We sell science kits to primary schools and parents, and have them made under contract.
We want a motor-driven wooden robot that balances on two wheels, sold as a kit, for lessons on balance, gears and circuits.

1. Volume: 20,000 kits a year.
2. Cost: no more than 2.50 US dollars a kit ex works, without cells.
3. It stands and drives on two wheels only. At rest it is within 10 degrees of upright. Tipped 90 degrees forward or back, it comes up again by itself. Blocked wheels must not make the body turn over.
4. It runs straight on desks and hall floors, at 0.5 to 1.5 m/s. Steering is not needed.
5. It runs on two AA cells in series (3 V), with a switch, for at least an hour of driving a set. A child may hold the wheels for a minute with the motor on, and nothing may overheat.
6. Assembled size: at most 160 mm high, 130 mm long and 115 mm wide. Mass: at most 120 g with cells.
7. The loose kit fits a flat box, 160 x 130 x 40 mm inside.
8. Pupils of eight and up build it within 90 minutes, with a teacher at hand. No glue pot, soldering or power tools.
9. Look: bare wood, a visible tread around the wheels, and a face whose moving eyes show above the wheels.
10. A hand pressing down on the head with 20 N must not bend or break anything.
11. Indoor use. It must pass EN 71-1 and EN 62115.

## Design

## What keeps it upright

The cost aim settles this first. A sensor, a controller and a motor driver would take much of 2.50 dollars.

| Way to balance | Result |
|---|---|
| Sensor and controller, weight above the axle | Falls when switched off; electronics break the cost aim |
| Third support, a tail or castor | Cheap, but no longer two wheels |
| Weight hung below the axle | No electronics; rights itself, switched on or off, though it swings when driven. Chosen |

So the body is a pendulum on the wheels' axle, with the heaviest things lowest. Two cells of 23 g hang 37 mm below the axle: 0.046 x 9.81 x 37 = 16.7 mN m of righting moment at 90 degrees. The motor, 17 g at 16 mm, adds 2.7. Holder and plates, less the head, add about 3. The total is about 22 mN m.

The hanging parts set the wheel size. The open switch lever reaches 54 mm below the axle, and 56 mm on its way there, so a 100 mm wheel would let it strike the floor. A 130 mm wheel would fill the box's width. I take 116 mm, which leaves 4 mm under the open lever, 2 mm while it swings and about 9 mm under the closed one.

## Drive torque between two limits

The motor must lift the robot over its own treads, yet never turn the body over. With 40 treads centred 54 mm from the axle, the robot rests between two of them. It must climb an arm of 54 x sin 4.5° = 4.24 mm: 0.102 x 9.81 x 4.24 = 4.24 mN m with both wheels in step. With friction I allow 5.0. The upper limit is the 22 mN m above.

The motor is a size 130 with a slow winding: 3.6 mN m and 1 A stalled at 6 V, so 6 ohm. With 0.55 ohm for cells, switch, fuse and leads, 3 V gives 3 / 6.55 = 0.46 A and 1.43 mN m at standstill.

| Reduction | Standstill torque at the axle | Verdict |
|---|---|---|
| None | 1.4 mN m | Does not start |
| One stage, 55:9 | 1.43 x 6.11 x 0.9 = 7.9 mN m | Between the limits. Chosen |
| Two such stages | about 43 mN m | Blocked wheels turn the body over |

A winding for half the voltage has about 1.5 ohm. It would draw 1.5 A held still and make about 3.2 W in the motor. The slow one makes 0.46² x 6 = 1.3 W.

For strength I use the motor's full 6 V stall, in case someone connects a bench supply: 3.6 x 6.11 = 22 mN m at the axle.

## Gears held by laser-cut holes

The teeth are module 0.5. The axle hole and the hole for the motor's front boss lie 16.05 mm apart in one side plate, so one cut sets the centres. The axle has 0.2 mm of play in its hole, so the centres range from 15.95 to 16.15 mm, and the body hangs at the long end. The teeth are therefore deep and shifted by 0.4 module. At 15.95 mm there is still 0.1 mm between gear tip and pinion root.

The motor lies with its flat on a wooden bed. Its rear boss has a flat too, which sits in a matching window in the other side plate, so no strap is needed. The motor stands 1.8 mm behind the axle, against the weight of the head in front.

## Axle and wheels

The axle is a plain 2.5 mm steel rod, 100 mm long. Near the head's corner, 22 mm off centre, the hand load and the body's weight put 15 N on one wheel, 33.8 mm outside the middle of the side plate: 15 x 33.8 / 1.53 mm³ = about 330 MPa. Drawn C45 usually yields above 500 MPa. A 2 mm rod would reach about 650 MPa there and might stay bent. Even with the push centred, at 10.4 N on each wheel, it would stand at about 450 MPa.

A 2.5 mm wooden disc would hold badly on so thin a rod. Each wheel is screwed to a plastic hub with a 24 mm flange, and the hub is pressed on the axle. All pressed bores are 0.08 mm under their shaft over 2.5 mm of length, behind a wider guide: 2.42 mm on the axle, 1.92 mm on the motor shaft. A hub presses on the axle with about 49 MPa over 19.6 mm². At a friction of 0.15 I estimate 145 N to push it on, and 29 mN m of grip at the loosest fit after the plastic has relaxed. Both need testing.

The drive gear on one side and a collar on the other keep the body between the wheels, with 0.6 mm of end play in all.

## A body that clips together

Six kinds of wooden piece come from one 2.5 mm sheet. The side plates' feet and the head's side tabs are 0.1 mm wider than their slots, and 0.3 mm slits turn their edges into springs. That rules out routing and favours the laser. Slots have 0.25 mm of play across the sheet's thickness.

The head also stands with a foot in the motor bed, which takes knocks off the springs. Two screws through the battery holder bite in floor and bed together. The bed's tabs sit in the side plates, so these screws lock the whole body.

## Materials and processes at 20,000 a year

| Piece | Material | Process | What it asks of the shape |
|---|---|---|---|
| Wheels, head, side plates, motor bed, floor plate | Plywood | Laser cutting | Flat, one thickness |
| Axle | Steel C45, nickel plated | Wire straightened, cut, chamfered | No shoulders |
| Hub gears, drive gear | Acetal | Injection moulding | Plain straight-pull shapes |
| Pinion | PA6 | Injection moulding | Teeth run full length |
| Collar | PP | Injection moulding | Plain ring |

Bought: motor, AA holder with knife switch, fuse and leads, tapping screws, self-adhesive 18 mm wobbly eyes.

## Leads

Two 1.4 mm leads leave the holder, loop over the axle and are twisted through the motor's tags. They stay on the body and cross no joint. Their path keeps 3 mm from the axle, hub and wheel, but no clip holds them there. One must be added to the body before release; it isn't in the model yet.

## Building and repair

1. Press the pinion on the motor shaft, with the shaft's rear end on the bench. Stand the head in the bed.
2. Push both into the gear side plate, slide the motor in, and add the other side plate.
3. Press on the floor plate and screw the holder under it.
4. Set the drive gear on the axle with a depth gauge and feed the axle through. Push the collar up to a 0.6 mm card.
5. Screw the hubs to the wheels and press the wheels on.
6. Add eyes, leads and cells.

The cells snap out downward. Changing the motor means untwisting the leads, pulling a wheel and the collar, then taking off the holder, the floor plate and one side plate.

## Check against the brief

| Need | Verdict |
|---|---|
| 1. 20,000 a year | Not yet shown. The processes suit it, and only the small plastic parts need moulds; the laser time for a kit's seven wooden pieces has to be worked out |
| 2. Cost | Not costed. Served by no electronics, one sheet thickness, a stock motor, and a holder that is stock but for its fuse; quotes and laser time must be added up before release |
| 3. Upright within 10° | To be tested; about 3° by weight, and motor drag may hold it at 5.5° or further: 0.1 A idle means 2.4 mN m at the axle, or 6° on top of the 3°. If it passes 10°, weight must move back |
| 3. Rights itself from 90° | Met: 22 mN m of righting moment there, against 7.9 from the motor at standstill |
| 3. Blocked wheels | Met from standstill: 7.9 against 22 mN m. A sudden stop at full speed adds the body's own swing: its energy is to be worked out, then tested |
| 4. Straight, 0.5 to 1.5 m/s | To be tested. Both wheels share one axle. Unloaded, the speed would be over 5 m/s; I estimate that the treads' knocks hold it near 0.9 |
| 5. Two AA cells, switch | Met: two in series, 3 V, joined by the knife switch |
| 5. One hour | To be tested; at most 0.46 Ah |
| 5. Held wheels | To be tested; 1.3 W in the motor |
| 6. Size | Met: about 137 high at most, 116 long, 101 wide, against 160, 130 and 115 |
| 6. Mass | Met: about 102 g of 120 |
| 7. Box | Met: wheels 116 across, in 130; stacked under the holder, 26 mm high, in 40 |
| 8. Build | No glue pot, solder or power tools: met. Time to be tested; the hubs will probably need the teacher, and the kit needs a gauge and a card |
| 9. Look | Met: eye centres 9.5 mm above the wheels when upright, about 8 at 5.5°; bare plywood, and 40 treads that stand 0.75 mm out of the rim |
| 10. 20 N on the head | To be tested: axle at about 330 MPa with the push near the head's corner, wooden joints not calculated |
| 11. Standards | To be tested to both, once the fuse sits between the cells. Indoor use asks for no weatherproofing |

The winding limits a stall, but without a fuse, bare lead ends that touch could draw 3 / 0.35 = 8.6 A, which EN 62115 will probe. That can burn a child, so the holder comes with a resettable fuse between the front cell's plus and the red lead. It is a 3.2 x 1.6 mm chip that holds 0.75 A and trips at 1.5 A, so it carries the 0.46 A of a stall. It costs a little money, and its 0.2 ohm takes 4% of the standstill torque. How warm the lead ends get before it trips is to be tested. It does not guard the cell contacts ahead of it: with the switch closed, a pin across the two at the leads' end could still draw 8.6 A or more. A fuse between the two cells would guard both places; that move is still to be made.

Weak spots still open:
- The axle runs dry in wood, and wear there moves the gears apart. Contact holds up to 16.35 mm, which leaves 0.2 mm. How long that lasts has to be worked out and tested; if too short, the side plates need bushes.
- The treads make it knock as it rolls. Whether that suits a classroom is to be asked of the buyer.

design.py (build123d, millimetres) builds the pieces and their assembly, and ends with product, the parts list, where each made piece names the folder of its shop programs. Its other words: bodies: what moves as one, the first standing still; joins: how the copies of a body hold; joints: a tree, each at 0 in the pose drawn; holds_by: the pair that keeps a setting, or hand, or load; flexible: thin and springy; stops: copies that meet at the end of a range; couples: gears, screws, belts and cables; rolls: how it runs on the floor; rocks: how it rocks; cables: drawn only; order: each copy with the way it comes from, and how far; show: about six seconds of the product at work; along: threaded on before the wire is fixed; yearly: how many are made in a year; spec: the ratings, loads, sizes and flows of such a product; drives: what moves each axis.

FILE: design.py
"""Two-wheel plywood balance robot: a body with motor and cells hangs from the axle of two large wheels."""
import math

from build123d import *


# The body's sizes count from the middle of the axle: x along it, y to the rear, z up.
LEAN = 5.5  # head forward: it hangs at 3 by its weight, and the motor's drag holds the rest
SPOKE_ANGLES = (26.5, 24.5)

# Plywood and its joints
PLY = 2.5
SLOT_PLAY = 0.25  # for the scatter of the sheet and of the cut
TAB = 10  # slots for the head and the motor bed
FOOT_TAB = 17  # slots for the side plates
TAB_GRIP = 0.1  # a slit tab is so much wider than its slot, against rattle; the plates lock each other by their shape
TAB_LEAD = 0.5  # lead-in on a tab's corners
FINGER = 2  # each edge of a slit tab is a spring finger
SLIT = 0.3
SLIT_DEPTH = 2.5  # into the plate, where the slit turns outward
SLIT_TURN = 2.3
CORNER_R = 2

# Wheel
WHEEL_D = 116  # over the tread
RIM_D = 114.5
TREADS = 40
TREAD_R = 4
WINDOW_D = 96
SPOKES = 4
SPOKE_W = 10
WINDOW_HUB_R = 8
WINDOW_RIM_R = 7
AXLE_Z = WHEEL_D / 2

# Axle: a plain rod. The hubs go on to their stops, the drive gear to a depth gauge, the collar up to a card of twice the end play.
AXLE_D = 2.5  # a hand on the head's corner would bend 2
AXLE_L = 100
AXLE_HOLE = 2.7  # runs dry in the side plates
PRESS = 0.08  # bores of gears and collar are so much under their shaft: tight over the scatter of moulding and wire
PRESS_L = 2.5  # only so much of a bore grips, so that it can be pushed on by hand
LEAD_IN = 0.3
END_PLAY = 0.3  # on each side of the body

# Gears and collar
MODULE = 0.5
PRESSURE_ANGLE = 20
BACKLASH = 0.1
ROOT_R = 0.15
HUB_TEETH = 46
GEAR_TEETH = 55
PINION_TEETH = 9
# Deep teeth, in modules: the pair runs free from centres of 15.95, and its contact ratio stays over 1 up to 16.35
SHIFT = 0.4  # outward on the pinion, inward on the drive gear
GEAR_ADDENDUM = 1.4
PINION_ADDENDUM = 0.85
PINION_DEDENDUM = 1.7
RATIO = GEAR_TEETH / PINION_TEETH
CENTRES = MODULE * (GEAR_TEETH + PINION_TEETH) / 2 + 0.05  # of the holes; the body hangs 0.1 lower on the axle, at a contact ratio of 1.3
GEAR_FACE = 1.5
HUB_L = 5.5  # over the boss
HUB_STOP = 0.5  # the boss closes round the axle's chamfer, and stops on it
GEAR_L = 4  # over both bosses
GEAR_THRUST_L = 1  # the boss toward the side plate
GEAR_BOSS_D = 5
HUB_BOSS_D = 6
HUB_BOSS_R = 0.5
BOSS_HOLE = 6.3
HUB_HOLES = 4
HUB_PCD = 11
PINION_L = 6  # flush with the end of the shaft
COLLAR_D = 5
COLLAR_L = 3.5
HUB_X = AXLE_L / 2 + HUB_STOP - HUB_L  # inner face

# Flanged pan-head tapping screws, flat ended: the thread fills the thin sheet, and no point stands out
SCREW_D = 2.3
SCREW_PITCH = 0.8
SCREW_FLANGE_D = 5
SCREW_FLANGE_H = 0.5
SCREW_HEAD_D = 3.8
SCREW_HEAD_H = 1.6
HUB_SCREW_L = 4
HOLDER_SCREW_L = 6
SCREW_HOLE = 2.5
PILOT = 1.8

# Body
BODY_DEPTH = 35
BODY_Y = -1  # middle of the plates
GAP = 25.4  # between the side plates
SIDE_H = 30
FLOOR_Z = -26  # top face
FLOOR_L = 57
FLOOR_R = 1
HEAD_Y = -12  # rear face
HEAD_W = 49
HEAD_H = 21
HEAD_TOP = 78
NECK_W = 20
SHOULDER_H = 3
HEAD_FOOT = 15  # tenon in the motor bed
BED_TOP = FLOOR_Z + PLY
SIDE_TOP = FLOOR_Z + SIDE_H
HEAD_TAB_Z = (BED_TOP + SIDE_TOP) / 2
THRUST_X = GAP / 2 + PLY + END_PLAY  # inner faces of drive gear and collar

# Wobbly eyes
EYE_D = 18
EYE_H = 5.5
EYE_PITCH = 29
EYE_BACK = 0.4
EYE_FILM = 0.2
EYE_BRIM = 0.6
PUPIL_D = 10
PUPIL_T = 0.3
PUPIL_DROP = 2.9
PUPIL_OUT = 2.8
PUPIL_TILT = 27
EYE_Z = HEAD_TOP - HEAD_H / 2

# Brushed motor, size 130; can, front boss and shaft to the trade's sizes
MOTOR_D = 20.1
MOTOR_FLATS = 15.1
MOTOR_L = 25
CAP_L = 5
FRONT_BOSS_D = 6.1
FRONT_BOSS_L = 1.6
REAR_BOSS_D = 10
REAR_BOSS_L = 2.2
REAR_BOSS_FLAT = 4.1  # below the shaft
REAR_BOSS_STEP = 2.7  # above the shaft
BOSS_GRIP = 0.05  # the front boss is pushed into a hole so much smaller
BOSS_PLAY = 0.15  # of the rear boss in its window
SHAFT_D = 2
SHAFT_OUT = 9
SHAFT_L = 37
TAG_Y = 5  # solder tags on top of the cap
TAG_H = 3
TAG_W = 2
TAG_T = 0.3
TAG_EYE_D = 0.7
TAG_EYE_H = 2
CARRIER_L = 3.5  # brush carrier between the tags
CARRIER_H = 0.8
CLAW_W = 2  # two claws of the can are bent into grooves of the cap
CLAW_L = 2
CLAW_T = 0.6
MOTOR_Z = BED_TOP + MOTOR_FLATS / 2  # the can lies on the bed with its flat
MOTOR_ANGLE = math.degrees(math.acos(-MOTOR_Z / CENTRES))  # behind the axle, against the weight of the head
MOTOR_AT = (CENTRES * math.sin(math.radians(MOTOR_ANGLE)), MOTOR_Z)

# The motor's slow winding, as rated at 6 V, and what it gives on two cells
MOTOR_VOLTS = 6
MOTOR_RPM = 12500
MOTOR_IDLE_A = 0.1
MOTOR_STALL_A = 1
MOTOR_RATED = 0.0007  # N m
MOTOR_STALL = 0.0036
SUPPLY_VOLTS = 3
SUPPLY_OHMS = 0.55  # cells, switch, fuse and leads
MESH_EFFICIENCY = 0.9
START_A = SUPPLY_VOLTS / (MOTOR_VOLTS / MOTOR_STALL_A + SUPPLY_OHMS)
START_TORQUE = MOTOR_STALL * (START_A - MOTOR_IDLE_A) / (MOTOR_STALL_A - MOTOR_IDLE_A)
FREE_RPM = MOTOR_RPM * SUPPLY_VOLTS * (1 - MOTOR_IDLE_A / START_A) / (MOTOR_VOLTS * (1 - MOTOR_IDLE_A / MOTOR_STALL_A))

# Holder for two AA cells (IEC R6); its sizes count from the middle of its back, the cells hang below
CELL_D = 14.3
CELL_L = 50.3
CELL_PIP_D = 5.1
CELL_PIP_L = 1.2
CELL_PITCH = 16
CELL_Z = -8.6
HOLDER_L = 58
HOLDER_W = 33.5
HOLDER_H = 15
HOLDER_R = 3.5
HOLDER_BACK_R = 1
HOLDER_END = 1.5
HOLDER_BACK = 1.2
HOLDER_SIDE_H = 7
TROUGH_D = 14.6
RIB_H = 10.2  # between the cells and past their middles
LIP_H = 12.5  # from lip to rib the mouth is 13.5 wide, and the cell snaps through it
LIP_FROM = 6.5
LIP_TO = 18.5
LIP_R = 2
HOLDER_SCREW_X = 6
HOLDER_SEAT = 1.7  # under the screws' heads: their tips stay clear of the motor
EYELET_D = 2.4
EYELET_HEAD_D = 4.5
EYELET_STAR_D = 6.4
EYELET_PETAL_D = 1.9
EYELET_SEAT_D = 8
EYELET_SEAT = 0.6
EYELET_T = 0.4
STRIP = 0.3  # contact plates
CONTACT_D = 10
LEAD_PAD_D = 2.4
FUSE_L = 3.2  # resettable chip fuse, from the front cell's contact plate to the red lead's pad
FUSE_W = 1.6
FUSE_T = 0.8
FUSE_R = 5.6  # its middle, from the cell's
SPRING_WIRE = 0.6
SPRING_TURNS = 3
SPRING_FREE = 7.5  # at 1.4 N/mm it presses with 5.4 N, and with 3.8 N on the shortest R6 cell (49.2)
LEAD_D = 1.4
LEAD_Y = 4  # the terminals lie 6 apart, with the rib between them
LEAD_HOLE = 1.5
LEAD_Z = -3.2
WALL_X = HOLDER_L / 2 - HOLDER_END  # inner face of an end wall
CELL_PLUS_X = WALL_X - STRIP - EYELET_T
SPRING_FITTED = WALL_X - STRIP + CELL_PLUS_X - CELL_L
RIB_T = CELL_PITCH - TROUGH_D
CONTACT_ROOM = 4  # along the cells, at each end wall

# Knife switch between the cells, at the holder's far end
BLADE_L = 13.5
BLADE_W = 3.5
BLADE_T = 0.5
EAR_W = 5
EAR_OUT = 5  # beyond the cells, where finger and thumb take it
PIVOT_D = 1.5
PIVOT_X = -WALL_X + BLADE_W / 2
PIVOT_Z = -RIB_H - BLADE_W / 2  # the closed blade rests on the rib
JAW_X = -19.5
JAW_W = 3
JAW_PRESS = 0.2
SWITCH_OPEN = 90

# The leads' ways from the holder to the motor, 3 clear of axle, hub and wheel
RED_WAY = [(35, -5, -28), (37.5, -5.5, -12), (39, -5.5, 0), (39, -0.5, 9), (35.5, 6, 18.5), (31, 10.5, 22), (25.5, 14, 19),
           (18, 18, 9.5), (12, 20, 1), (4.5, 20.5, -4), (-1, 14.5, -6), (2.5, 8, -6.3)]
BLACK_WAY = [(35, 2.5, -28), (37, 1, -13), (39, 5.5, -1), (39.5, 5.5, 8), (38, 0, 22), (30, 3.5, 29), (22, 5, 29),
             (15, 4.5, 28), (9.5, 2, 26), (5, 0, 21.5), (2, -2.5, 15.5), (-0.5, -5, 7), (-1, -5.5, 0), (3, -4, -5.8)]

UP = (Align.CENTER, Align.CENTER, Align.MIN)
DOWN = (Align.CENTER, Align.CENTER, Align.MAX)


def polar(radius, angle):
    return radius * math.cos(angle), radius * math.sin(angle)


# ---------------------------------------------------------------- plywood

def tab_sketch(width):
    """A tab one sheet long that stands out along +x."""
    with BuildSketch(mode=Mode.PRIVATE) as tab:
        Rectangle(PLY, width, align=(Align.MIN, Align.CENTER))
        chamfer(tab.vertices().group_by(Axis.X)[-1], TAB_LEAD)
    return tab.sketch


def slit_sketch(width):
    """Two cuts that run through such a tab and turn outward in the plate: they free its spring fingers."""
    y = width / 2 - FINGER - SLIT / 2
    with BuildSketch(mode=Mode.PRIVATE) as slits:
        with Locations((-SLIT_DEPTH, y)):
            Rectangle(SLIT_DEPTH + PLY, SLIT, align=Align.MIN)
            Rectangle(SLIT, SLIT_TURN, align=Align.MIN)
        mirror(about=Plane.XZ)
    return slits.sketch


def wheel_window():
    with BuildSketch(mode=Mode.PRIVATE) as window:
        Circle(WINDOW_D / 2)
        with Locations((SPOKE_W / 2, SPOKE_W / 2)):
            Rectangle(WINDOW_D, WINDOW_D, align=Align.MIN, mode=Mode.INTERSECT)
        fillet(window.vertices().sort_by_distance((0, 0, 0))[1:], WINDOW_RIM_R)
        fillet(window.vertices().sort_by_distance((0, 0, 0))[0], WINDOW_HUB_R)
    return window.sketch


def make_wheel():
    window = wheel_window()
    with BuildPart() as wheel:
        with BuildSketch():
            Circle(RIM_D / 2)
            with PolarLocations(WHEEL_D / 2 - TREAD_R, TREADS):
                Circle(TREAD_R)
            with PolarLocations(0, SPOKES):
                add(window, mode=Mode.SUBTRACT)
        extrude(amount=PLY)
        Hole(BOSS_HOLE / 2)
        with PolarLocations(HUB_PCD / 2, 2):
            Hole(PILOT / 2)
    return wheel.part


def make_head():
    tab, slits, foot = tab_sketch(TAB + TAB_GRIP), slit_sketch(TAB), tab_sketch(HEAD_FOOT)
    chin = HEAD_TOP - HEAD_H
    with BuildPart() as head:
        with BuildSketch() as outline:
            Polygon((0, BED_TOP), (GAP / 2, BED_TOP), (GAP / 2, SIDE_TOP), (NECK_W / 2, SIDE_TOP + SHOULDER_H),
                    (NECK_W / 2, chin), (HEAD_W / 2, chin), (HEAD_W / 2, HEAD_TOP), (0, HEAD_TOP), align=None)
            fillet(outline.vertices().group_by(Axis.X)[-1], CORNER_R)
            with Locations((GAP / 2, HEAD_TAB_Z)):
                add(tab)
                add(slits, mode=Mode.SUBTRACT)
            mirror(about=Plane.YZ)
            with Locations((0, BED_TOP)):
                add(foot, rotation=-90)  # takes a knock on the head off the spring fingers
        extrude(amount=PLY)
    return head.part


def side_plate_sketch():
    """What both side plates share. The origin is the axle; x runs to the rear, y up."""
    tab, slits = tab_sketch(FOOT_TAB + TAB_GRIP), slit_sketch(FOOT_TAB)
    with BuildSketch(mode=Mode.PRIVATE) as plate:
        with Locations((BODY_Y, FLOOR_Z)):
            Rectangle(BODY_DEPTH, SIDE_H, align=(Align.CENTER, Align.MIN))
            fillet(plate.vertices().group_by(Axis.Y)[-1], CORNER_R)
            add(tab, rotation=-90)
            add(slits, rotation=-90, mode=Mode.SUBTRACT)
        with Locations((BODY_Y, BED_TOP)):  # motor bed: the play lies under its tab, so that a thick sheet can't lift motor and head
            Rectangle(TAB + SLOT_PLAY, PLY + SLOT_PLAY, align=(Align.CENTER, Align.MAX), mode=Mode.SUBTRACT)
        with Locations((HEAD_Y - PLY / 2, HEAD_TAB_Z)):
            Rectangle(PLY + SLOT_PLAY, TAB, mode=Mode.SUBTRACT)  # head
        Circle(AXLE_HOLE / 2, mode=Mode.SUBTRACT)
    return plate.sketch


def rear_boss_sketch(play):
    """The motor's rear boss, round with one flat."""
    with BuildSketch(mode=Mode.PRIVATE) as boss:
        Circle((REAR_BOSS_D + play) / 2)
        with Locations((0, -REAR_BOSS_FLAT - play / 2)):
            Rectangle(2 * REAR_BOSS_D, REAR_BOSS_D, align=(Align.CENTER, Align.MAX), mode=Mode.SUBTRACT)
    return boss.sketch


def make_cap_side_plate():
    outline, window = side_plate_sketch(), rear_boss_sketch(BOSS_PLAY)
    with BuildPart() as plate:
        with BuildSketch():
            add(outline)
            with Locations(MOTOR_AT):
                add(window, mode=Mode.SUBTRACT)  # its flat shares the motor's torque with the bed
        extrude(amount=PLY)
    return plate.part


def make_gear_side_plate():
    outline = side_plate_sketch()
    with BuildPart() as plate:
        extrude(outline, amount=PLY)
        with Locations(MOTOR_AT):
            Hole((FRONT_BOSS_D - BOSS_GRIP) / 2)  # grips the motor's front boss; cut with the axle's hole, it sets the gears' centres
    return plate.part


def make_motor_bed():
    tab = tab_sketch(TAB)
    with BuildPart() as bed:
        with BuildSketch():
            Rectangle(GAP, BODY_DEPTH)
            with PolarLocations(GAP / 2, 2):
                add(tab)
            with Locations((0, HEAD_Y - PLY / 2 - BODY_Y)):  # for the head's foot
                Rectangle(HEAD_FOOT + SLOT_PLAY, PLY + SLOT_PLAY, mode=Mode.SUBTRACT)
        extrude(amount=PLY)
        with PolarLocations(HOLDER_SCREW_X, 2):
            Hole(PILOT / 2)  # the holder's screws hold the bed down, and with it the side plates
    return bed.part


def make_floor_plate():
    with BuildPart() as floor:
        with BuildSketch():
            RectangleRounded(FLOOR_L, BODY_DEPTH, FLOOR_R)
            with PolarLocations((GAP + PLY) / 2, 2):
                Rectangle(PLY + SLOT_PLAY, FOOT_TAB, mode=Mode.SUBTRACT)
        extrude(amount=PLY)
        with PolarLocations(HOLDER_SCREW_X, 2):
            Hole(PILOT / 2)  # the holder's screws bite in both layers
    return floor.part


# ---------------------------------------------------------------- axle, gears and collar

def make_axle():
    with BuildPart() as axle:
        Cylinder(AXLE_D / 2, AXLE_L)
        chamfer(axle.edges().filter_by(GeomType.CIRCLE), LEAD_IN)
    return axle.part


def gear_sketch(teeth, shift=0, addendum=1, dedendum=1.25):
    """Involute spur teeth, the first on +x; under the base circle a flank is radial."""
    pitch = MODULE * teeth / 2
    base, root, tip = pitch * math.cos(math.radians(PRESSURE_ANGLE)), pitch + (shift - dedendum) * MODULE, pitch + (shift + addendum) * MODULE
    thickness = MODULE * (math.pi / 2 + 2 * shift * math.tan(math.radians(PRESSURE_ANGLE))) - BACKLASH / 2

    def involute(radius):
        angle = math.acos(min(base / radius, 1))
        return math.tan(angle) - angle

    def flank(radius):
        return polar(radius, thickness / (2 * pitch) + involute(pitch) - involute(radius))

    start = max(base, root - ROOT_R)
    with BuildSketch(mode=Mode.PRIVATE) as tooth:
        with BuildLine():
            Line((0, 0), flank(start))
            ThreePointArc(flank(start), flank((start + tip) / 2), flank(tip))
            mirror(about=Plane.XZ)
            Line(flank(tip), (flank(tip)[0], -flank(tip)[1]))
        make_face()
    with BuildSketch(mode=Mode.PRIVATE) as gear:
        Circle(root)
        with PolarLocations(0, teeth):
            add(tooth.sketch)
        fillet([v for v in gear.vertices() if abs(math.hypot(v.X, v.Y) - root) < 1e-4], ROOT_R)
    return gear.sketch


def press_bore(shaft_d, length, stop=0):
    """The bore that first guides and then grips a shaft, which enters at z = 0; just before a stop it narrows round the shaft's chamfer."""
    guide, r, tip = shaft_d / 2, (shaft_d - PRESS) / 2, shaft_d / 2 - LEAD_IN
    end = [(r, length - stop - (r - tip)), (tip, length - stop), (tip, length)] if stop else [(r, length)]
    grip_from = end[0][1] - PRESS_L
    with BuildPart(mode=Mode.PRIVATE) as bore:
        with BuildSketch(Plane.XZ):
            Polygon((0, 0), (guide + LEAD_IN, 0), (guide, LEAD_IN), (guide, grip_from - LEAD_IN), (r, grip_from), *end, (0, length), align=None)
        revolve(axis=Axis.Z)
    return bore.part


def make_hub_gear():
    """Meshes with nothing: its boss centres the wheel, and two of its four holes take the screws."""
    outline, bore = gear_sketch(HUB_TEETH), press_bore(AXLE_D, HUB_L, HUB_STOP)
    with BuildPart() as hub:
        extrude(outline, amount=GEAR_FACE, dir=(0, 0, 1))
        Cylinder(HUB_BOSS_D / 2, HUB_L, align=UP)
        fillet(hub.edges().sort_by(Axis.Z)[-1], HUB_BOSS_R)
        add(bore, mode=Mode.SUBTRACT)
        with PolarLocations(HUB_PCD / 2, HUB_HOLES):
            Hole(SCREW_HOLE / 2)
    return hub.part


def make_drive_gear():
    outline, bore = gear_sketch(GEAR_TEETH, -SHIFT, GEAR_ADDENDUM), press_bore(AXLE_D, GEAR_L)
    with BuildPart() as gear:
        Cylinder(GEAR_BOSS_D / 2, GEAR_L, align=UP)  # its end at z = 0 is the body's thrust face on this side
        chamfer(gear.edges().filter_by(GeomType.CIRCLE), LEAD_IN)
        with BuildSketch(Plane.XY.offset(GEAR_THRUST_L)):
            add(outline)
        extrude(amount=GEAR_FACE, dir=(0, 0, 1))
        add(bore, mode=Mode.SUBTRACT)
    return gear.part


def make_pinion():
    outline, bore = gear_sketch(PINION_TEETH, SHIFT, PINION_ADDENDUM, PINION_DEDENDUM), press_bore(SHAFT_D, PINION_L)
    with BuildPart() as pinion:
        extrude(outline, amount=PINION_L, dir=(0, 0, 1))
        add(bore, mode=Mode.SUBTRACT)
    return pinion.part


def make_collar():
    bore = press_bore(AXLE_D, COLLAR_L)
    with BuildPart() as collar:
        Cylinder(COLLAR_D / 2, COLLAR_L, align=UP)
        fillet(collar.edges().sort_by(Axis.Z)[-1], LEAD_IN)
        add(bore, mode=Mode.SUBTRACT)
    return collar.part


# ---------------------------------------------------------------- bought: screws and eyes

def tapping_screw(length):
    with BuildPart(mode=Mode.PRIVATE) as screw:
        Cylinder(SCREW_HEAD_D / 2, SCREW_HEAD_H, align=UP)
        fillet(screw.edges().sort_by(Axis.Z)[-1], 0.9)
        Cylinder(SCREW_FLANGE_D / 2, SCREW_FLANGE_H, align=UP)
        Cylinder(SCREW_D / 2, length, align=DOWN)
        chamfer(screw.edges().sort_by(Axis.Z)[0], LEAD_IN)
        with BuildSketch(Plane.XY.offset(SCREW_HEAD_H)):  # cross recess
            Rectangle(2.4, 0.6)
            Rectangle(0.6, 2.4)
        extrude(amount=-1.1, mode=Mode.SUBTRACT)
        with Locations((0, 0, SCREW_HEAD_H)):  # its tapered middle
            Cone(0.5, 0.9, 1, align=DOWN, mode=Mode.SUBTRACT)
    return screw.part


def make_hub_screw():
    return tapping_screw(HUB_SCREW_L)


def make_holder_screw():
    return tapping_screw(HOLDER_SCREW_L)


def make_eye_back():
    with BuildPart() as back:
        Cylinder(EYE_D / 2, EYE_BACK, align=UP)
    return back.part


def make_eye_dome():
    radius, height = EYE_D / 2 - EYE_BRIM, EYE_H - EYE_BACK
    with BuildPart() as dome:
        with BuildSketch(Plane.XZ):
            Ellipse(radius, height)
            Rectangle(EYE_D / 2, EYE_FILM, align=Align.MIN)  # brim, sealed to the back
            Ellipse(radius - EYE_FILM, height - EYE_FILM, mode=Mode.SUBTRACT)
            Rectangle(EYE_D, EYE_D, align=Align.MIN, mode=Mode.INTERSECT)
        revolve(axis=Axis.Z)
    return dome.part


def make_pupil():
    with BuildPart() as pupil:
        Cylinder(PUPIL_D / 2, PUPIL_T)
    return pupil.part


# ---------------------------------------------------------------- bought: motor (the can's front at z = 0, the cap toward +z)

def motor_sketch():
    with BuildSketch(mode=Mode.PRIVATE) as outline:
        Circle(MOTOR_D / 2)
        Rectangle(2 * MOTOR_D, MOTOR_FLATS, mode=Mode.INTERSECT)
    return outline.sketch


def claw_sketch():
    """The can's wall where it runs on as a claw, on both round sides."""
    with BuildSketch(mode=Mode.PRIVATE) as claws:
        Circle(MOTOR_D / 2)
        Circle(MOTOR_D / 2 - CLAW_T, mode=Mode.SUBTRACT)
        Rectangle(2 * MOTOR_D, CLAW_W, mode=Mode.INTERSECT)
    return claws.sketch


def make_motor_can():
    outline, claws = motor_sketch(), claw_sketch()
    with BuildPart() as can:
        extrude(outline, amount=MOTOR_L - CAP_L)
        fillet(can.faces().sort_by(Axis.Z)[0].edges(), 0.9)
        Cylinder(FRONT_BOSS_D / 2, FRONT_BOSS_L, align=DOWN)
        chamfer(can.edges().sort_by(Axis.Z)[0], LEAD_IN)
        Hole(SHAFT_D / 2 + 0.02)
        with BuildSketch(Plane.XY.offset(MOTOR_L - CAP_L)):
            add(claws)
        extrude(amount=CLAW_L)
    return can.part


def make_motor_cap():
    outline, boss = motor_sketch(), rear_boss_sketch(0)
    with BuildPart() as cap:
        extrude(outline, amount=CAP_L)
        fillet(cap.faces().sort_by(Axis.Z)[-1].edges(), 0.6)
        with PolarLocations(MOTOR_D / 2, 2):  # grooves for the claws
            Box(2 * CLAW_T + 0.2, CLAW_W, CAP_L, align=UP, mode=Mode.SUBTRACT)
        with Locations((0, MOTOR_FLATS / 2, 0)):  # brush carrier
            Box(2 * TAG_Y - TAG_W, 2 * CARRIER_H, CARRIER_L, align=UP)
        with BuildSketch(Plane.XY.offset(CAP_L)):
            add(boss)
        extrude(amount=REAR_BOSS_L)
        chamfer(cap.faces().sort_by(Axis.Z)[-1].edges(), LEAD_IN)
        with Locations((0, REAR_BOSS_STEP, CAP_L + REAR_BOSS_L)):  # step at the brush carrier
            Box(REAR_BOSS_D, REAR_BOSS_D, 0.8, align=(Align.CENTER, Align.MIN, Align.MAX), mode=Mode.SUBTRACT)
        with Locations((0, 0, CAP_L + REAR_BOSS_L)):
            CounterSinkHole(SHAFT_D / 2 + 0.02, SHAFT_D / 2 + 0.5)
    return cap.part


def make_motor_tag():
    with BuildPart() as tag:
        with BuildSketch():
            Rectangle(TAG_W, TAG_H, align=(Align.CENTER, Align.MIN))
            with Locations((0, TAG_EYE_H)):
                Circle(TAG_EYE_D / 2, mode=Mode.SUBTRACT)
        extrude(amount=TAG_T)
    return tag.part


def make_motor_shaft():
    with BuildPart() as shaft:
        with Locations((0, 0, -SHAFT_OUT)):
            Cylinder(SHAFT_D / 2, SHAFT_L, align=UP)
        chamfer(shaft.edges().filter_by(GeomType.CIRCLE), LEAD_IN)
    return shaft.part


# ---------------------------------------------------------------- bought: holder, switch and cells

def make_holder_tray():
    cells = [(side * CELL_PITCH / 2, CELL_Z) for side in (-1, 1)]
    hanging = (Align.CENTER, Align.MAX)
    rib_from = JAW_X + JAW_W / 2 + 0.5
    with BuildPart() as tray:
        with BuildSketch(Plane.YZ) as section:
            Rectangle(HOLDER_W, -CELL_Z, align=hanging)
            fillet(section.vertices().group_by(Axis.Y)[-1], HOLDER_BACK_R)
            with Locations((0, CELL_Z)):
                SlotOverall(HOLDER_W, HOLDER_W - CELL_PITCH)
            with Locations((0, -HOLDER_SIDE_H)):
                Rectangle(CELL_PITCH, HOLDER_H, align=hanging, mode=Mode.SUBTRACT)
        extrude(amount=WALL_X, both=True)
        with BuildSketch(Plane.XZ):  # low side walls, with lips that the cells snap behind
            Rectangle(2 * WALL_X, HOLDER_SIDE_H, align=hanging)
            with GridLocations(LIP_FROM + LIP_TO, 0, 2, 1):
                RectangleRounded(LIP_TO - LIP_FROM, LIP_H, LIP_R, align=hanging)
        extrude(amount=HOLDER_W, both=True, mode=Mode.INTERSECT)
        with Locations((WALL_X - CONTACT_ROOM / 2, 0, -HOLDER_BACK), (CONTACT_ROOM / 2 - WALL_X, 0, -HOLDER_BACK)):  # for the contacts' arms
            Box(CONTACT_ROOM, CELL_PITCH, HOLDER_H, align=DOWN, mode=Mode.SUBTRACT)
        with Locations((rib_from, 0, 0)):  # the rib keeps each cell under its lips, and parts the lead terminals
            Box(WALL_X - rib_from, 2 * RIB_T, RIB_H, align=(Align.MIN, Align.CENTER, Align.MAX))
        with BuildSketch(Plane.YZ):  # troughs
            with Locations(*cells):
                Circle(TROUGH_D / 2)
        extrude(amount=WALL_X, both=True, mode=Mode.SUBTRACT)
        with BuildSketch(Plane.YZ.offset(WALL_X), Plane.YZ.offset(-HOLDER_L / 2)) as end_wall:
            Rectangle(HOLDER_W, HOLDER_H, align=hanging)
            fillet(end_wall.vertices().group_by(Axis.Y)[0], HOLDER_R)
            fillet(end_wall.vertices().group_by(Axis.Y)[-1], HOLDER_BACK_R)
            with Locations(*cells):
                Circle(EYELET_D / 2, mode=Mode.SUBTRACT)
        extrude(amount=HOLDER_END, dir=(1, 0, 0))
        with BuildSketch(Plane.YZ.offset(HOLDER_L / 2), Plane.YZ.offset(-HOLDER_L / 2)):
            with Locations(*cells):
                Circle(EYELET_SEAT_D / 2)
        extrude(amount=EYELET_SEAT, both=True, mode=Mode.SUBTRACT)
        with Locations((HOLDER_SCREW_X, 0, -HOLDER_SEAT), (-HOLDER_SCREW_X, 0, -HOLDER_SEAT)):
            Cylinder(SCREW_FLANGE_D / 2 + 0.5, HOLDER_H, align=DOWN, mode=Mode.SUBTRACT)
            Hole(SCREW_HOLE / 2)
        with BuildSketch(Plane.YZ.offset(WALL_X)):  # a way out for each lead
            with Locations((LEAD_Y, LEAD_Z), (-LEAD_Y, LEAD_Z)):
                Circle(LEAD_HOLE / 2)
        extrude(amount=HOLDER_END, mode=Mode.SUBTRACT)
        with Locations((-HOLDER_L / 2, 0, -HOLDER_SIDE_H)):  # slot in the end wall behind the switch
            Box(2 * HOLDER_END, 2 * BLADE_T, HOLDER_SIDE_H, mode=Mode.SUBTRACT)
    return tray.part


def make_eyelet():
    """Its head is a cell's contact; outside the wall its end is split into six petals."""
    grip = STRIP + HOLDER_END - EYELET_SEAT
    with BuildPart() as eyelet:
        Cylinder(EYELET_HEAD_D / 2, EYELET_T, align=DOWN)
        Cylinder(EYELET_D / 2, grip, align=UP)
        with BuildSketch(Plane.XY.offset(grip)):
            Circle(EYELET_D / 2 + 0.6)
            with PolarLocations((EYELET_STAR_D - EYELET_PETAL_D) / 2, 6):
                Circle(EYELET_PETAL_D / 2)
        extrude(amount=EYELET_T)
        Hole(EYELET_D / 2 - EYELET_T)
    return eyelet.part


def contact_sketch(arm_y, arm_z, arm_w):
    """A contact plate round the front cell's eyelet, with an arm toward the middle of the holder."""
    centre = (-CELL_PITCH / 2, CELL_Z)
    with BuildSketch(mode=Mode.PRIVATE) as plate:
        with BuildLine():
            Line(centre, (arm_y, arm_z))
        trace(line_width=arm_w)
        with Locations((arm_y, arm_z)):
            Circle(arm_w / 2)
        with Locations(centre):
            Circle(CONTACT_D / 2)
            Circle(EYELET_D / 2, mode=Mode.SUBTRACT)
    return plate.sketch


def make_lead_terminal():
    """Comes with the black lead on its arm. Lies about its mid-plane, and is turned round to the rear cell."""
    outline = contact_sketch(-LEAD_Y, LEAD_Z, 2)
    with BuildPart() as terminal:
        with BuildSketch(Plane.YZ):
            add(outline)
        extrude(amount=STRIP / 2, both=True)
    return terminal.part


def make_contact_plate():
    """The front cell's plus: it has no arm, since the fuse leads on from it."""
    with BuildPart() as plate:
        Cylinder(CONTACT_D / 2, STRIP, align=UP)
        Hole(EYELET_D / 2)
    return plate.part


def make_lead_pad():
    """Comes with the red lead on it, and takes a pull on the lead against the end wall."""
    with BuildPart() as pad:
        Cylinder(LEAD_PAD_D / 2, STRIP, align=UP)
    return pad.part


def make_fuse():
    """Soldered across the gap between contact plate and lead pad."""
    with BuildPart() as fuse:
        Box(FUSE_L, FUSE_W, FUSE_T, align=DOWN)
    return fuse.part


def make_switch_pivot():
    outline = contact_sketch(-BLADE_T / 2 - 1.1, PIVOT_Z, 2)
    with BuildPart() as pivot:
        with BuildSketch(Plane.YZ.offset(-WALL_X)):
            add(outline)
        extrude(amount=STRIP)
        with Locations((-WALL_X, -BLADE_T / 2, PIVOT_Z)):  # lug
            Box(BLADE_W, STRIP, BLADE_W, align=(Align.MIN, Align.MAX, Align.CENTER))
        with Locations(Location((PIVOT_X, -BLADE_T / 2, PIVOT_Z), (-90, 0, 0))):  # rivet
            Cylinder(PIVOT_D / 2, BLADE_T, align=UP)
            with Locations((0, 0, BLADE_T)):
                Cylinder(PIVOT_D / 2 + 0.5, STRIP, align=UP)
    return pivot.part


def make_switch_jaw():
    arm_z = CELL_Z + 0.5
    outline = contact_sketch(JAW_PRESS - BLADE_T / 2 - 1.1, arm_z, 2)
    with BuildPart() as jaw:
        with BuildSketch(Plane.YZ.offset(-WALL_X)):
            add(outline)
            mirror(about=Plane.YZ, mode=Mode.REPLACE)
        extrude(amount=STRIP)
        with BuildSketch(Plane.XZ.offset(JAW_PRESS - BLADE_T / 2)):  # leaf that presses on the side of the closed blade
            with Locations((-WALL_X, arm_z)):
                Rectangle(JAW_X + WALL_X, 2, align=(Align.MIN, Align.CENTER))
            with Locations((JAW_X, arm_z + 1)):
                Rectangle(JAW_W, arm_z + 1 - PIVOT_Z, align=(Align.CENTER, Align.MAX))
        extrude(amount=-STRIP)
    return jaw.part


def make_switch_blade():
    ear = PIVOT_Z - CELL_Z + CELL_D / 2 + EAR_OUT
    with BuildPart() as blade:
        with BuildSketch(Plane.XZ) as outline:
            with Locations((BLADE_L, 0)):
                Rectangle(EAR_W, ear, align=Align.MAX)
            fillet(outline.vertices().group_by(Axis.Y)[0], CORNER_R)
            Rectangle(BLADE_L, BLADE_W, align=(Align.MIN, Align.CENTER))
            Circle(BLADE_W / 2)
            Circle(PIVOT_D / 2, mode=Mode.SUBTRACT)
        extrude(amount=BLADE_T / 2, both=True)
        chamfer(blade.edges().filter_by(Axis.X).group_by(Axis.Z)[-1].sort_by(Axis.Y)[-1], JAW_PRESS + 0.1)  # lifts the leaf as it closes
    return blade.part


def make_cell_spring():
    height = SPRING_FITTED - SPRING_WIRE
    foot, top = CONTACT_D / 2 - SPRING_WIRE, 2
    steps = 4 * SPRING_TURNS
    points = [(*polar(foot + (top - foot) * k / steps, k * math.pi / 2), SPRING_WIRE / 2 + height * k / steps) for k in range(steps + 1)]
    with BuildPart() as spring:
        with BuildLine() as coil:
            arc = first = TangentArc(points[:2], tangent=(top - foot, foot * steps * math.pi / 2, height))
            for end in points[2:]:
                arc = TangentArc(arc @ 1, end, tangent=arc % 1)
        with BuildSketch(Plane(first @ 0, z_dir=first % 0)):
            Circle(SPRING_WIRE / 2)
        sweep(path=coil.wire())
    return spring.part


def make_cell():
    with BuildPart() as cell:
        Cylinder(CELL_D / 2, CELL_L - CELL_PIP_L, align=UP)
        fillet(cell.edges().filter_by(GeomType.CIRCLE), 0.5)
        Cylinder(CELL_PIP_D / 2, CELL_L, align=UP)
    return cell.part


# ---------------------------------------------------------------- places

BODY = Location((0, 0, AXLE_Z), (LEAN, 0, 0))
ACROSS = Plane.YZ.location  # z along the axle, x to the rear
SIDES = BODY * ACROSS
MOTOR = SIDES * Location((*MOTOR_AT, -GAP / 2))  # its front seats on the gear side plate
FACE = BODY * Location((0, HEAD_Y, 0), (90, 0, 0))
HOLDER = BODY * Location((0, BODY_Y, FLOOR_Z - PLY))
HOLDER_ENDS = [HOLDER * Location((0, 0, 0), (0, 0, turn)) * ACROSS for turn in (0, 180)]
LEAD_R = math.hypot(CELL_PITCH / 2 - LEAD_Y, LEAD_Z - CELL_Z)  # from a cell's middle to its lead
LEAD_ANGLE = math.degrees(math.atan2(LEAD_Z - CELL_Z, CELL_PITCH / 2 - LEAD_Y))
PLUS_END = HOLDER_ENDS[0] * Location((-CELL_PITCH / 2, CELL_Z, WALL_X - STRIP), (0, 0, LEAD_ANGLE))  # x toward the red lead
WHEEL_ENDS = [Location((0, 0, AXLE_Z), (angle, 0, 0)) * ACROSS * Location((0, 0, 0), (turn, 0, 0)) for angle, turn in zip(SPOKE_ANGLES, (0, 180))]
EYES = [FACE * Location((side * EYE_PITCH / 2, EYE_Z, PLY)) for side in (1, -1)]
TAG_AT = MOTOR_L - CAP_L / 2
RED_END, BLACK_END = [(TAG_AT - GAP / 2, MOTOR_AT[0] + side * TAG_Y, MOTOR_Z + MOTOR_FLATS / 2 + TAG_EYE_H) for side in (1, -1)]

if __name__ == "__main__":
    wheel, hub_gear, hub_screw, holder_screw = make_wheel(), make_hub_gear(), make_hub_screw(), make_holder_screw()
    eye_back, eye_dome, pupil, motor_tag = make_eye_back(), make_eye_dome(), make_pupil(), make_motor_tag()
    eyelet, cell_spring, cell = make_eyelet(), make_cell_spring(), make_cell()
    assembly = Compound(children=[
        BODY * Location((0, BODY_Y, FLOOR_Z - PLY)) * make_floor_plate(),  # Floor plate-1
        BODY * Location((0, BODY_Y, FLOOR_Z)) * make_motor_bed(),  # Motor bed-1
        SIDES * Location((0, 0, GAP / 2)) * make_cap_side_plate(),  # Cap side plate-1
        SIDES * Location((0, 0, -GAP / 2 - PLY)) * make_gear_side_plate(),  # Gear side plate-1
        FACE * make_head(),  # Head-1
        *[eye * eye_back for eye in EYES],  # Eye back
        *[eye * Location((0, 0, EYE_BACK)) * eye_dome for eye in EYES],  # Eye dome
        *[eye * Location((0, -PUPIL_DROP, PUPIL_OUT), (PUPIL_TILT, 0, 0)) * pupil for eye in EYES],  # Pupil
        MOTOR * make_motor_can(),  # Motor can-1
        MOTOR * Location((0, 0, MOTOR_L - CAP_L)) * make_motor_cap(),  # Motor cap-1
        *[MOTOR * Location((side * TAG_Y, MOTOR_FLATS / 2, TAG_AT)) * motor_tag for side in (1, -1)],  # Motor tag
        MOTOR * make_motor_shaft(),  # Motor shaft-1
        MOTOR * Location((0, 0, PINION_L - SHAFT_OUT), (180, 0, 90 - MOTOR_ANGLE)) * make_pinion(),  # Pinion-1
        HOLDER * make_holder_tray(),  # Holder tray-1
        *[end * Location((side * CELL_PITCH / 2, CELL_Z, WALL_X - STRIP)) * eyelet for end in HOLDER_ENDS for side in (-1, 1)],  # Eyelet
        HOLDER * Location((WALL_X - STRIP / 2, 0, 0), (0, 0, 180)) * make_lead_terminal(),  # Lead terminal-1
        PLUS_END * make_contact_plate(),  # Contact plate-1
        PLUS_END * Location((LEAD_R, 0, 0)) * make_lead_pad(),  # Lead pad-1
        PLUS_END * Location((FUSE_R, 0, 0)) * make_fuse(),  # Fuse-1
        *[end * Location((CELL_PITCH / 2, CELL_Z, WALL_X - STRIP), (180, 0, 0)) * cell_spring for end in HOLDER_ENDS],  # Cell spring
        HOLDER * make_switch_pivot(),  # Switch pivot-1
        HOLDER * make_switch_jaw(),  # Switch jaw-1
        HOLDER * Location((PIVOT_X, 0, PIVOT_Z)) * make_switch_blade(),  # Switch blade-1
        *[HOLDER * Location((side * HOLDER_SCREW_X, 0, -HOLDER_SEAT), (180, 0, 0)) * holder_screw for side in (1, -1)],  # Holder screw
        *[end * Location((-CELL_PITCH / 2, CELL_Z, CELL_PLUS_X - CELL_L)) * cell for end in HOLDER_ENDS],  # Cell
        SIDES * make_axle(),  # Axle-1
        SIDES * Location((0, 0, -THRUST_X), (180, 0, 90 - MOTOR_ANGLE)) * make_drive_gear(),  # Drive gear-1
        SIDES * Location((0, 0, THRUST_X)) * make_collar(),  # Collar-1
        *[end * Location((0, 0, HUB_X)) * hub_gear for end in WHEEL_ENDS],  # Hub gear
        *[end * Location((0, 0, HUB_X + GEAR_FACE)) * wheel for end in WHEEL_ENDS],  # Wheel
        *[end * Location((side * HUB_PCD / 2, 0, HUB_X), (180, 0, 0)) * hub_screw for end in WHEEL_ENDS for side in (1, -1)],  # Hub screw
    ])


def point(frame, *at):
    return [round(v, 3) for v in (frame * Location(at)).position]


def way(frame, *along):
    return [round(v, 4) for v in ((frame * Location(along)).position - frame.position).normalized()]


def lead(colour, side, between, end):
    """From its terminal straight through the holder's end wall, and on to the motor's tag."""
    points = [*(Vector(x, BODY_Y + side * LEAD_Y, FLOOR_Z - PLY + LEAD_Z) for x in (WALL_X, HOLDER_L / 2)), *map(Vector, between), Vector(end)]
    ways = [X, X, *((b - a).normalized() + (c - b).normalized() for a, b, c in zip(points[1:], points[2:], points[3:])), X]
    return {"d": LEAD_D, "finish": f"{colour} plastic", "through": [["body", point(BODY, *p), way(BODY, *w)] for p, w in zip(points, ways)]}


def tapping(length):
    return {"bought": f"flanged pan-head tapping screw {SCREW_D} x {length}, flat end, cross recess", "material": "steel", "finish": "nickel",
            "threads": [{"male": True, "d": SCREW_D, "pitch": -SCREW_PITCH, "from": [0, 0, 0], "to": [0, 0, -length]}]}


def plywood(folder):
    return {"folder": folder, "material": "plywood", "finish": "plywood"}


X, BACK_X = [1, 0, 0], [-1, 0, 0]
BELOW, FRONT = way(BODY, 0, 0, -1), way(BODY, 0, -1, 0)
MOTOR_NAME = f"small brushed DC motor 130 with flatted rear boss and top tags, 3 to {MOTOR_VOLTS} V, {MOTOR_RPM} rpm and {MOTOR_STALL_A} A stalled at {MOTOR_VOLTS} V"
HOLDER_NAME = f"battery holder 2 x AA with knife switch, 0.75 A resettable fuse and leads, 58 x 33.5 x 15, springs {SPRING_FREE} free, 3 V 2 A"
EYE_NAME = "self-adhesive wobbly eye 18 mm"
MOTOR_PARTS = ["Motor can-1", "Motor cap-1", "Motor tag-1", "Motor tag-2", "Motor shaft-1"]
HOLDER_PARTS = ["Holder tray-1", "Eyelet-1", "Eyelet-2", "Eyelet-3", "Eyelet-4", "Lead terminal-1", "Contact plate-1", "Lead pad-1", "Fuse-1",
                "Cell spring-1", "Cell spring-2", "Switch pivot-1", "Switch jaw-1", "Switch blade-1"]

product = {
    "name": "Two-wheel plywood balance robot",
    "yearly": 20000,
    "pieces": {
        "Wheel": plywood("wheel"),
        "Head": plywood("head"),
        "Cap side plate": plywood("cap_side_plate"),
        "Gear side plate": plywood("gear_side_plate"),
        "Motor bed": plywood("motor_bed"),
        "Floor plate": plywood("floor_plate"),
        "Axle": {"folder": "axle", "material": "steel C45", "finish": "nickel"},
        "Hub gear": {"folder": "hub_gear", "material": "acetal (POM)", "finish": "#f0e0da plastic"},
        "Drive gear": {"folder": "drive_gear", "material": "acetal (POM)", "finish": "#ff6a0a plastic"},
        "Pinion": {"folder": "pinion", "material": "PA6", "finish": "white plastic"},
        "Collar": {"folder": "collar", "material": "PP", "finish": "#ff8a24 plastic"},
        "Hub screw": tapping(HUB_SCREW_L),
        "Holder screw": tapping(HOLDER_SCREW_L),
        "Eye back": {"bought": EYE_NAME, "material": "PVC", "finish": "white plastic", "grams": 0.15},
        "Eye dome": {"bought": EYE_NAME, "material": "PET", "finish": "clear", "grams": 0.1},
        "Pupil": {"bought": EYE_NAME, "material": "PVC", "finish": "black plastic", "grams": 0.03},
        "Motor can": {"bought": MOTOR_NAME, "material": "steel", "finish": "zinc steel", "grams": 15},
        "Motor cap": {"bought": MOTOR_NAME, "material": "PA6", "finish": "#a3202a plastic", "grams": 0.9},
        "Motor tag": {"bought": MOTOR_NAME, "material": "brass", "finish": "brass", "grams": 0.013},
        "Motor shaft": {"bought": MOTOR_NAME, "material": "steel", "finish": "steel", "grams": 0.9},
        "Holder tray": {"bought": HOLDER_NAME, "material": "PP", "finish": "black plastic", "grams": 6},
        "Eyelet": {"bought": HOLDER_NAME, "material": "brass", "finish": "brass", "grams": 0.15},
        "Lead terminal": {"bought": HOLDER_NAME, "material": "steel, nickel plated", "finish": "nickel", "grams": 0.2},
        "Contact plate": {"bought": HOLDER_NAME, "material": "steel, nickel plated", "finish": "nickel", "grams": 0.17},
        "Lead pad": {"bought": HOLDER_NAME, "material": "steel, nickel plated", "finish": "nickel", "grams": 0.01},
        "Fuse": {"bought": HOLDER_NAME, "finish": "black plastic", "grams": 0.02},
        "Cell spring": {"bought": HOLDER_NAME, "material": "spring steel, nickel plated", "finish": "nickel", "grams": 0.15, "flexible": True},
        "Switch pivot": {"bought": HOLDER_NAME, "material": "steel, nickel plated", "finish": "nickel", "grams": 0.25},
        "Switch jaw": {"bought": HOLDER_NAME, "material": "spring steel, nickel plated", "finish": "nickel", "grams": 0.25, "flexible": True},
        "Switch blade": {"bought": HOLDER_NAME, "material": "steel, nickel plated", "finish": "nickel", "grams": 0.3},
        "Cell": {"bought": "CELL AA", "finish": "#2b2858 paint", "grams": 23},
    },
    "bodies": {
        "body": ["Floor plate-1"],
        "wheel set": ["Axle-1", "Drive gear-1", "Collar-1", "Hub gear-1", "Hub gear-2", "Wheel-1", "Wheel-2",
                      "Hub screw-1", "Hub screw-2", "Hub screw-3", "Hub screw-4"],
        "rotor": ["Motor shaft-1", "Pinion-1"],
        "blade": ["Switch blade-1"],
    },
    "joins": [
        ["Head-1", "Cap side plate-1", "press"], ["Head-1", "Gear side plate-1", "press"],
        ["Cap side plate-1", "Floor plate-1", "press"], ["Gear side plate-1", "Floor plate-1", "press"],
        ["Eye back-1", "Head-1", "glue"], ["Eye back-2", "Head-1", "glue"],
        ["Motor can-1", "Gear side plate-1", "press"],
        ["Cell-1", "Holder tray-1", "snap"], ["Cell-2", "Holder tray-1", "snap"],
        ["Pinion-1", "Motor shaft-1", "press"], ["Drive gear-1", "Axle-1", "press"], ["Collar-1", "Axle-1", "press"],
        ["Hub gear-1", "Axle-1", "press"], ["Hub gear-2", "Axle-1", "press"],
    ],
    "joints": [
        {"name": "axle", "type": "hinge", "on": "body", "moves": "wheel set", "at": [0, 0, AXLE_Z], "axis": X},
        {"name": "motor", "type": "hinge", "on": "body", "moves": "rotor", "at": point(BODY, 0, *MOTOR_AT), "axis": X},
        {"name": "switch", "type": "hinge", "on": "body", "moves": "blade", "at": point(HOLDER, PIVOT_X, 0, PIVOT_Z), "axis": way(BODY, 0, 1, 0),
         "range": [0, SWITCH_OPEN], "holds_by": ["Switch blade-1", "Switch pivot-1"]},  # closed at 0
    ],
    "stops": [{"joint": "switch", "at": at, "between": ["Switch blade-1", "Holder tray-1"]} for at in (0, SWITCH_OPEN)],
    "couples": [{"follows": "motor", "drive": "axle", "ratio": -RATIO, "between": ["Pinion-1", "Drive gear-1"]}],
    "drives": [{"joint": "axle", "by": ["Motor can-1", "Motor shaft-1"], "rated": MOTOR_RATED * RATIO * MESH_EFFICIENCY,
                "peak": START_TORQUE * RATIO * MESH_EFFICIENCY, "speed": 6 * FREE_RPM / RATIO}],
    "rolls": {"along": [0, -1, 0], "wheels": [["axle", "Wheel-1"], ["axle", "Wheel-2"]], "driven_by": "axle"},
    "rocks": {"axis": X, "centre": [0, 0, AXLE_Z], "range": [-150, 120]},
    # One rail: 3 V from two alkaline AA cells in series, 0.46 A at most. No driver, sensor or brake.
    # The motor starts with 7.9 mN m at the axle, where 4.0 lift it over a tread (5.0 with both treads in step) and 22 would turn the body over.
    # The treads' knocks hold it near 0.9 m/s, at 0.4 A. The winding's own 6 ohm keep a stall to 1.3 W, under half the rated stall current.
    # The resettable fuse holds 0.75 A and trips at 1.5 A, for bare lead ends that touch.
    # Front cell plus, fuse, red lead, motor, black lead, rear cell minus; the knife switch joins the cells' far ends and is the stop.
    # Both leads are 24 AWG and come on the holder; their tinned ends are twisted through the tags' eyes. They stay on the body and cross no joint.
    "cables": [lead("#9c1420", -1, RED_WAY, RED_END), lead("black", 1, BLACK_WAY, BLACK_END)],
    "order": [
        {"group": "motor", "steps": [{"put": MOTOR_PARTS}, {"put": ["Pinion-1"], "from": BACK_X, "travel": 15}]},  # the shaft's rear end stands on the bench
        {"group": "bed", "steps": [{"put": ["Motor bed-1"]}, {"put": ["Head-1"], "from": way(BODY, 0, 0, 1), "travel": 10}]},
        {"put": ["Gear side plate-1"]},
        {"put": ["@bed"], "from": X, "travel": 10},
        {"put": ["@motor"], "from": X, "travel": 45},
        {"put": ["Cap side plate-1"], "from": X, "travel": 20},
        {"put": ["Floor plate-1"], "from": BELOW, "travel": 10},
        {"put": HOLDER_PARTS, "from": BELOW, "travel": 10},
        {"put": ["Holder screw-1", "Holder screw-2"], "from": BELOW, "travel": 25},
        {"group": "axle", "steps": [{"put": ["Axle-1"]}, {"put": ["Drive gear-1"], "from": BACK_X, "travel": 40}]},
        {"put": ["@axle"], "from": BACK_X, "travel": 85},
        {"put": ["Collar-1"], "from": X, "travel": 40},
        {"group": "near wheel", "steps": [{"put": ["Wheel-1"]}, {"put": ["Hub gear-1"], "from": BACK_X, "travel": 10},
                                          {"put": ["Hub screw-1", "Hub screw-2"], "from": BACK_X, "travel": 10}]},
        {"put": ["@near wheel"], "from": X, "travel": 15},
        {"group": "far wheel", "steps": [{"put": ["Wheel-2"]}, {"put": ["Hub gear-2"], "from": X, "travel": 10},
                                         {"put": ["Hub screw-3", "Hub screw-4"], "from": X, "travel": 10}]},
        {"put": ["@far wheel"], "from": BACK_X, "travel": 15},
        {"put": ["Eye back-1", "Eye dome-1", "Pupil-1"], "from": FRONT, "travel": 10},
        {"put": ["Eye back-2", "Eye dome-2", "Pupil-2"], "from": FRONT, "travel": 10},
        {"put": ["Cell-1", "Cell-2"], "from": BELOW, "travel": 20},
    ],
    "show": [
        {"move": {"axle": 30, "rock": -30}, "seconds": 0.6},
        {"move": {"axle": 200, "rock": -5}, "seconds": 1.2, "steady": True},
        {"move": {"axle": 480, "rock": -12}, "seconds": 1.6, "steady": True},
        {"move": {"switch": 70, "axle": 520, "rock": 22}, "seconds": 0.8},
        {"move": {"rock": -14}, "seconds": 0.6},
        {"move": {"rock": 7}, "seconds": 0.6},
        {"move": {"rock": 0}, "seconds": 0.6},
    ],
    "spec": {"grams": 102,
             "volts": SUPPLY_VOLTS, "loads": [{"joint": "axle", "newton_metres": MOTOR_STALL * RATIO}]},
}
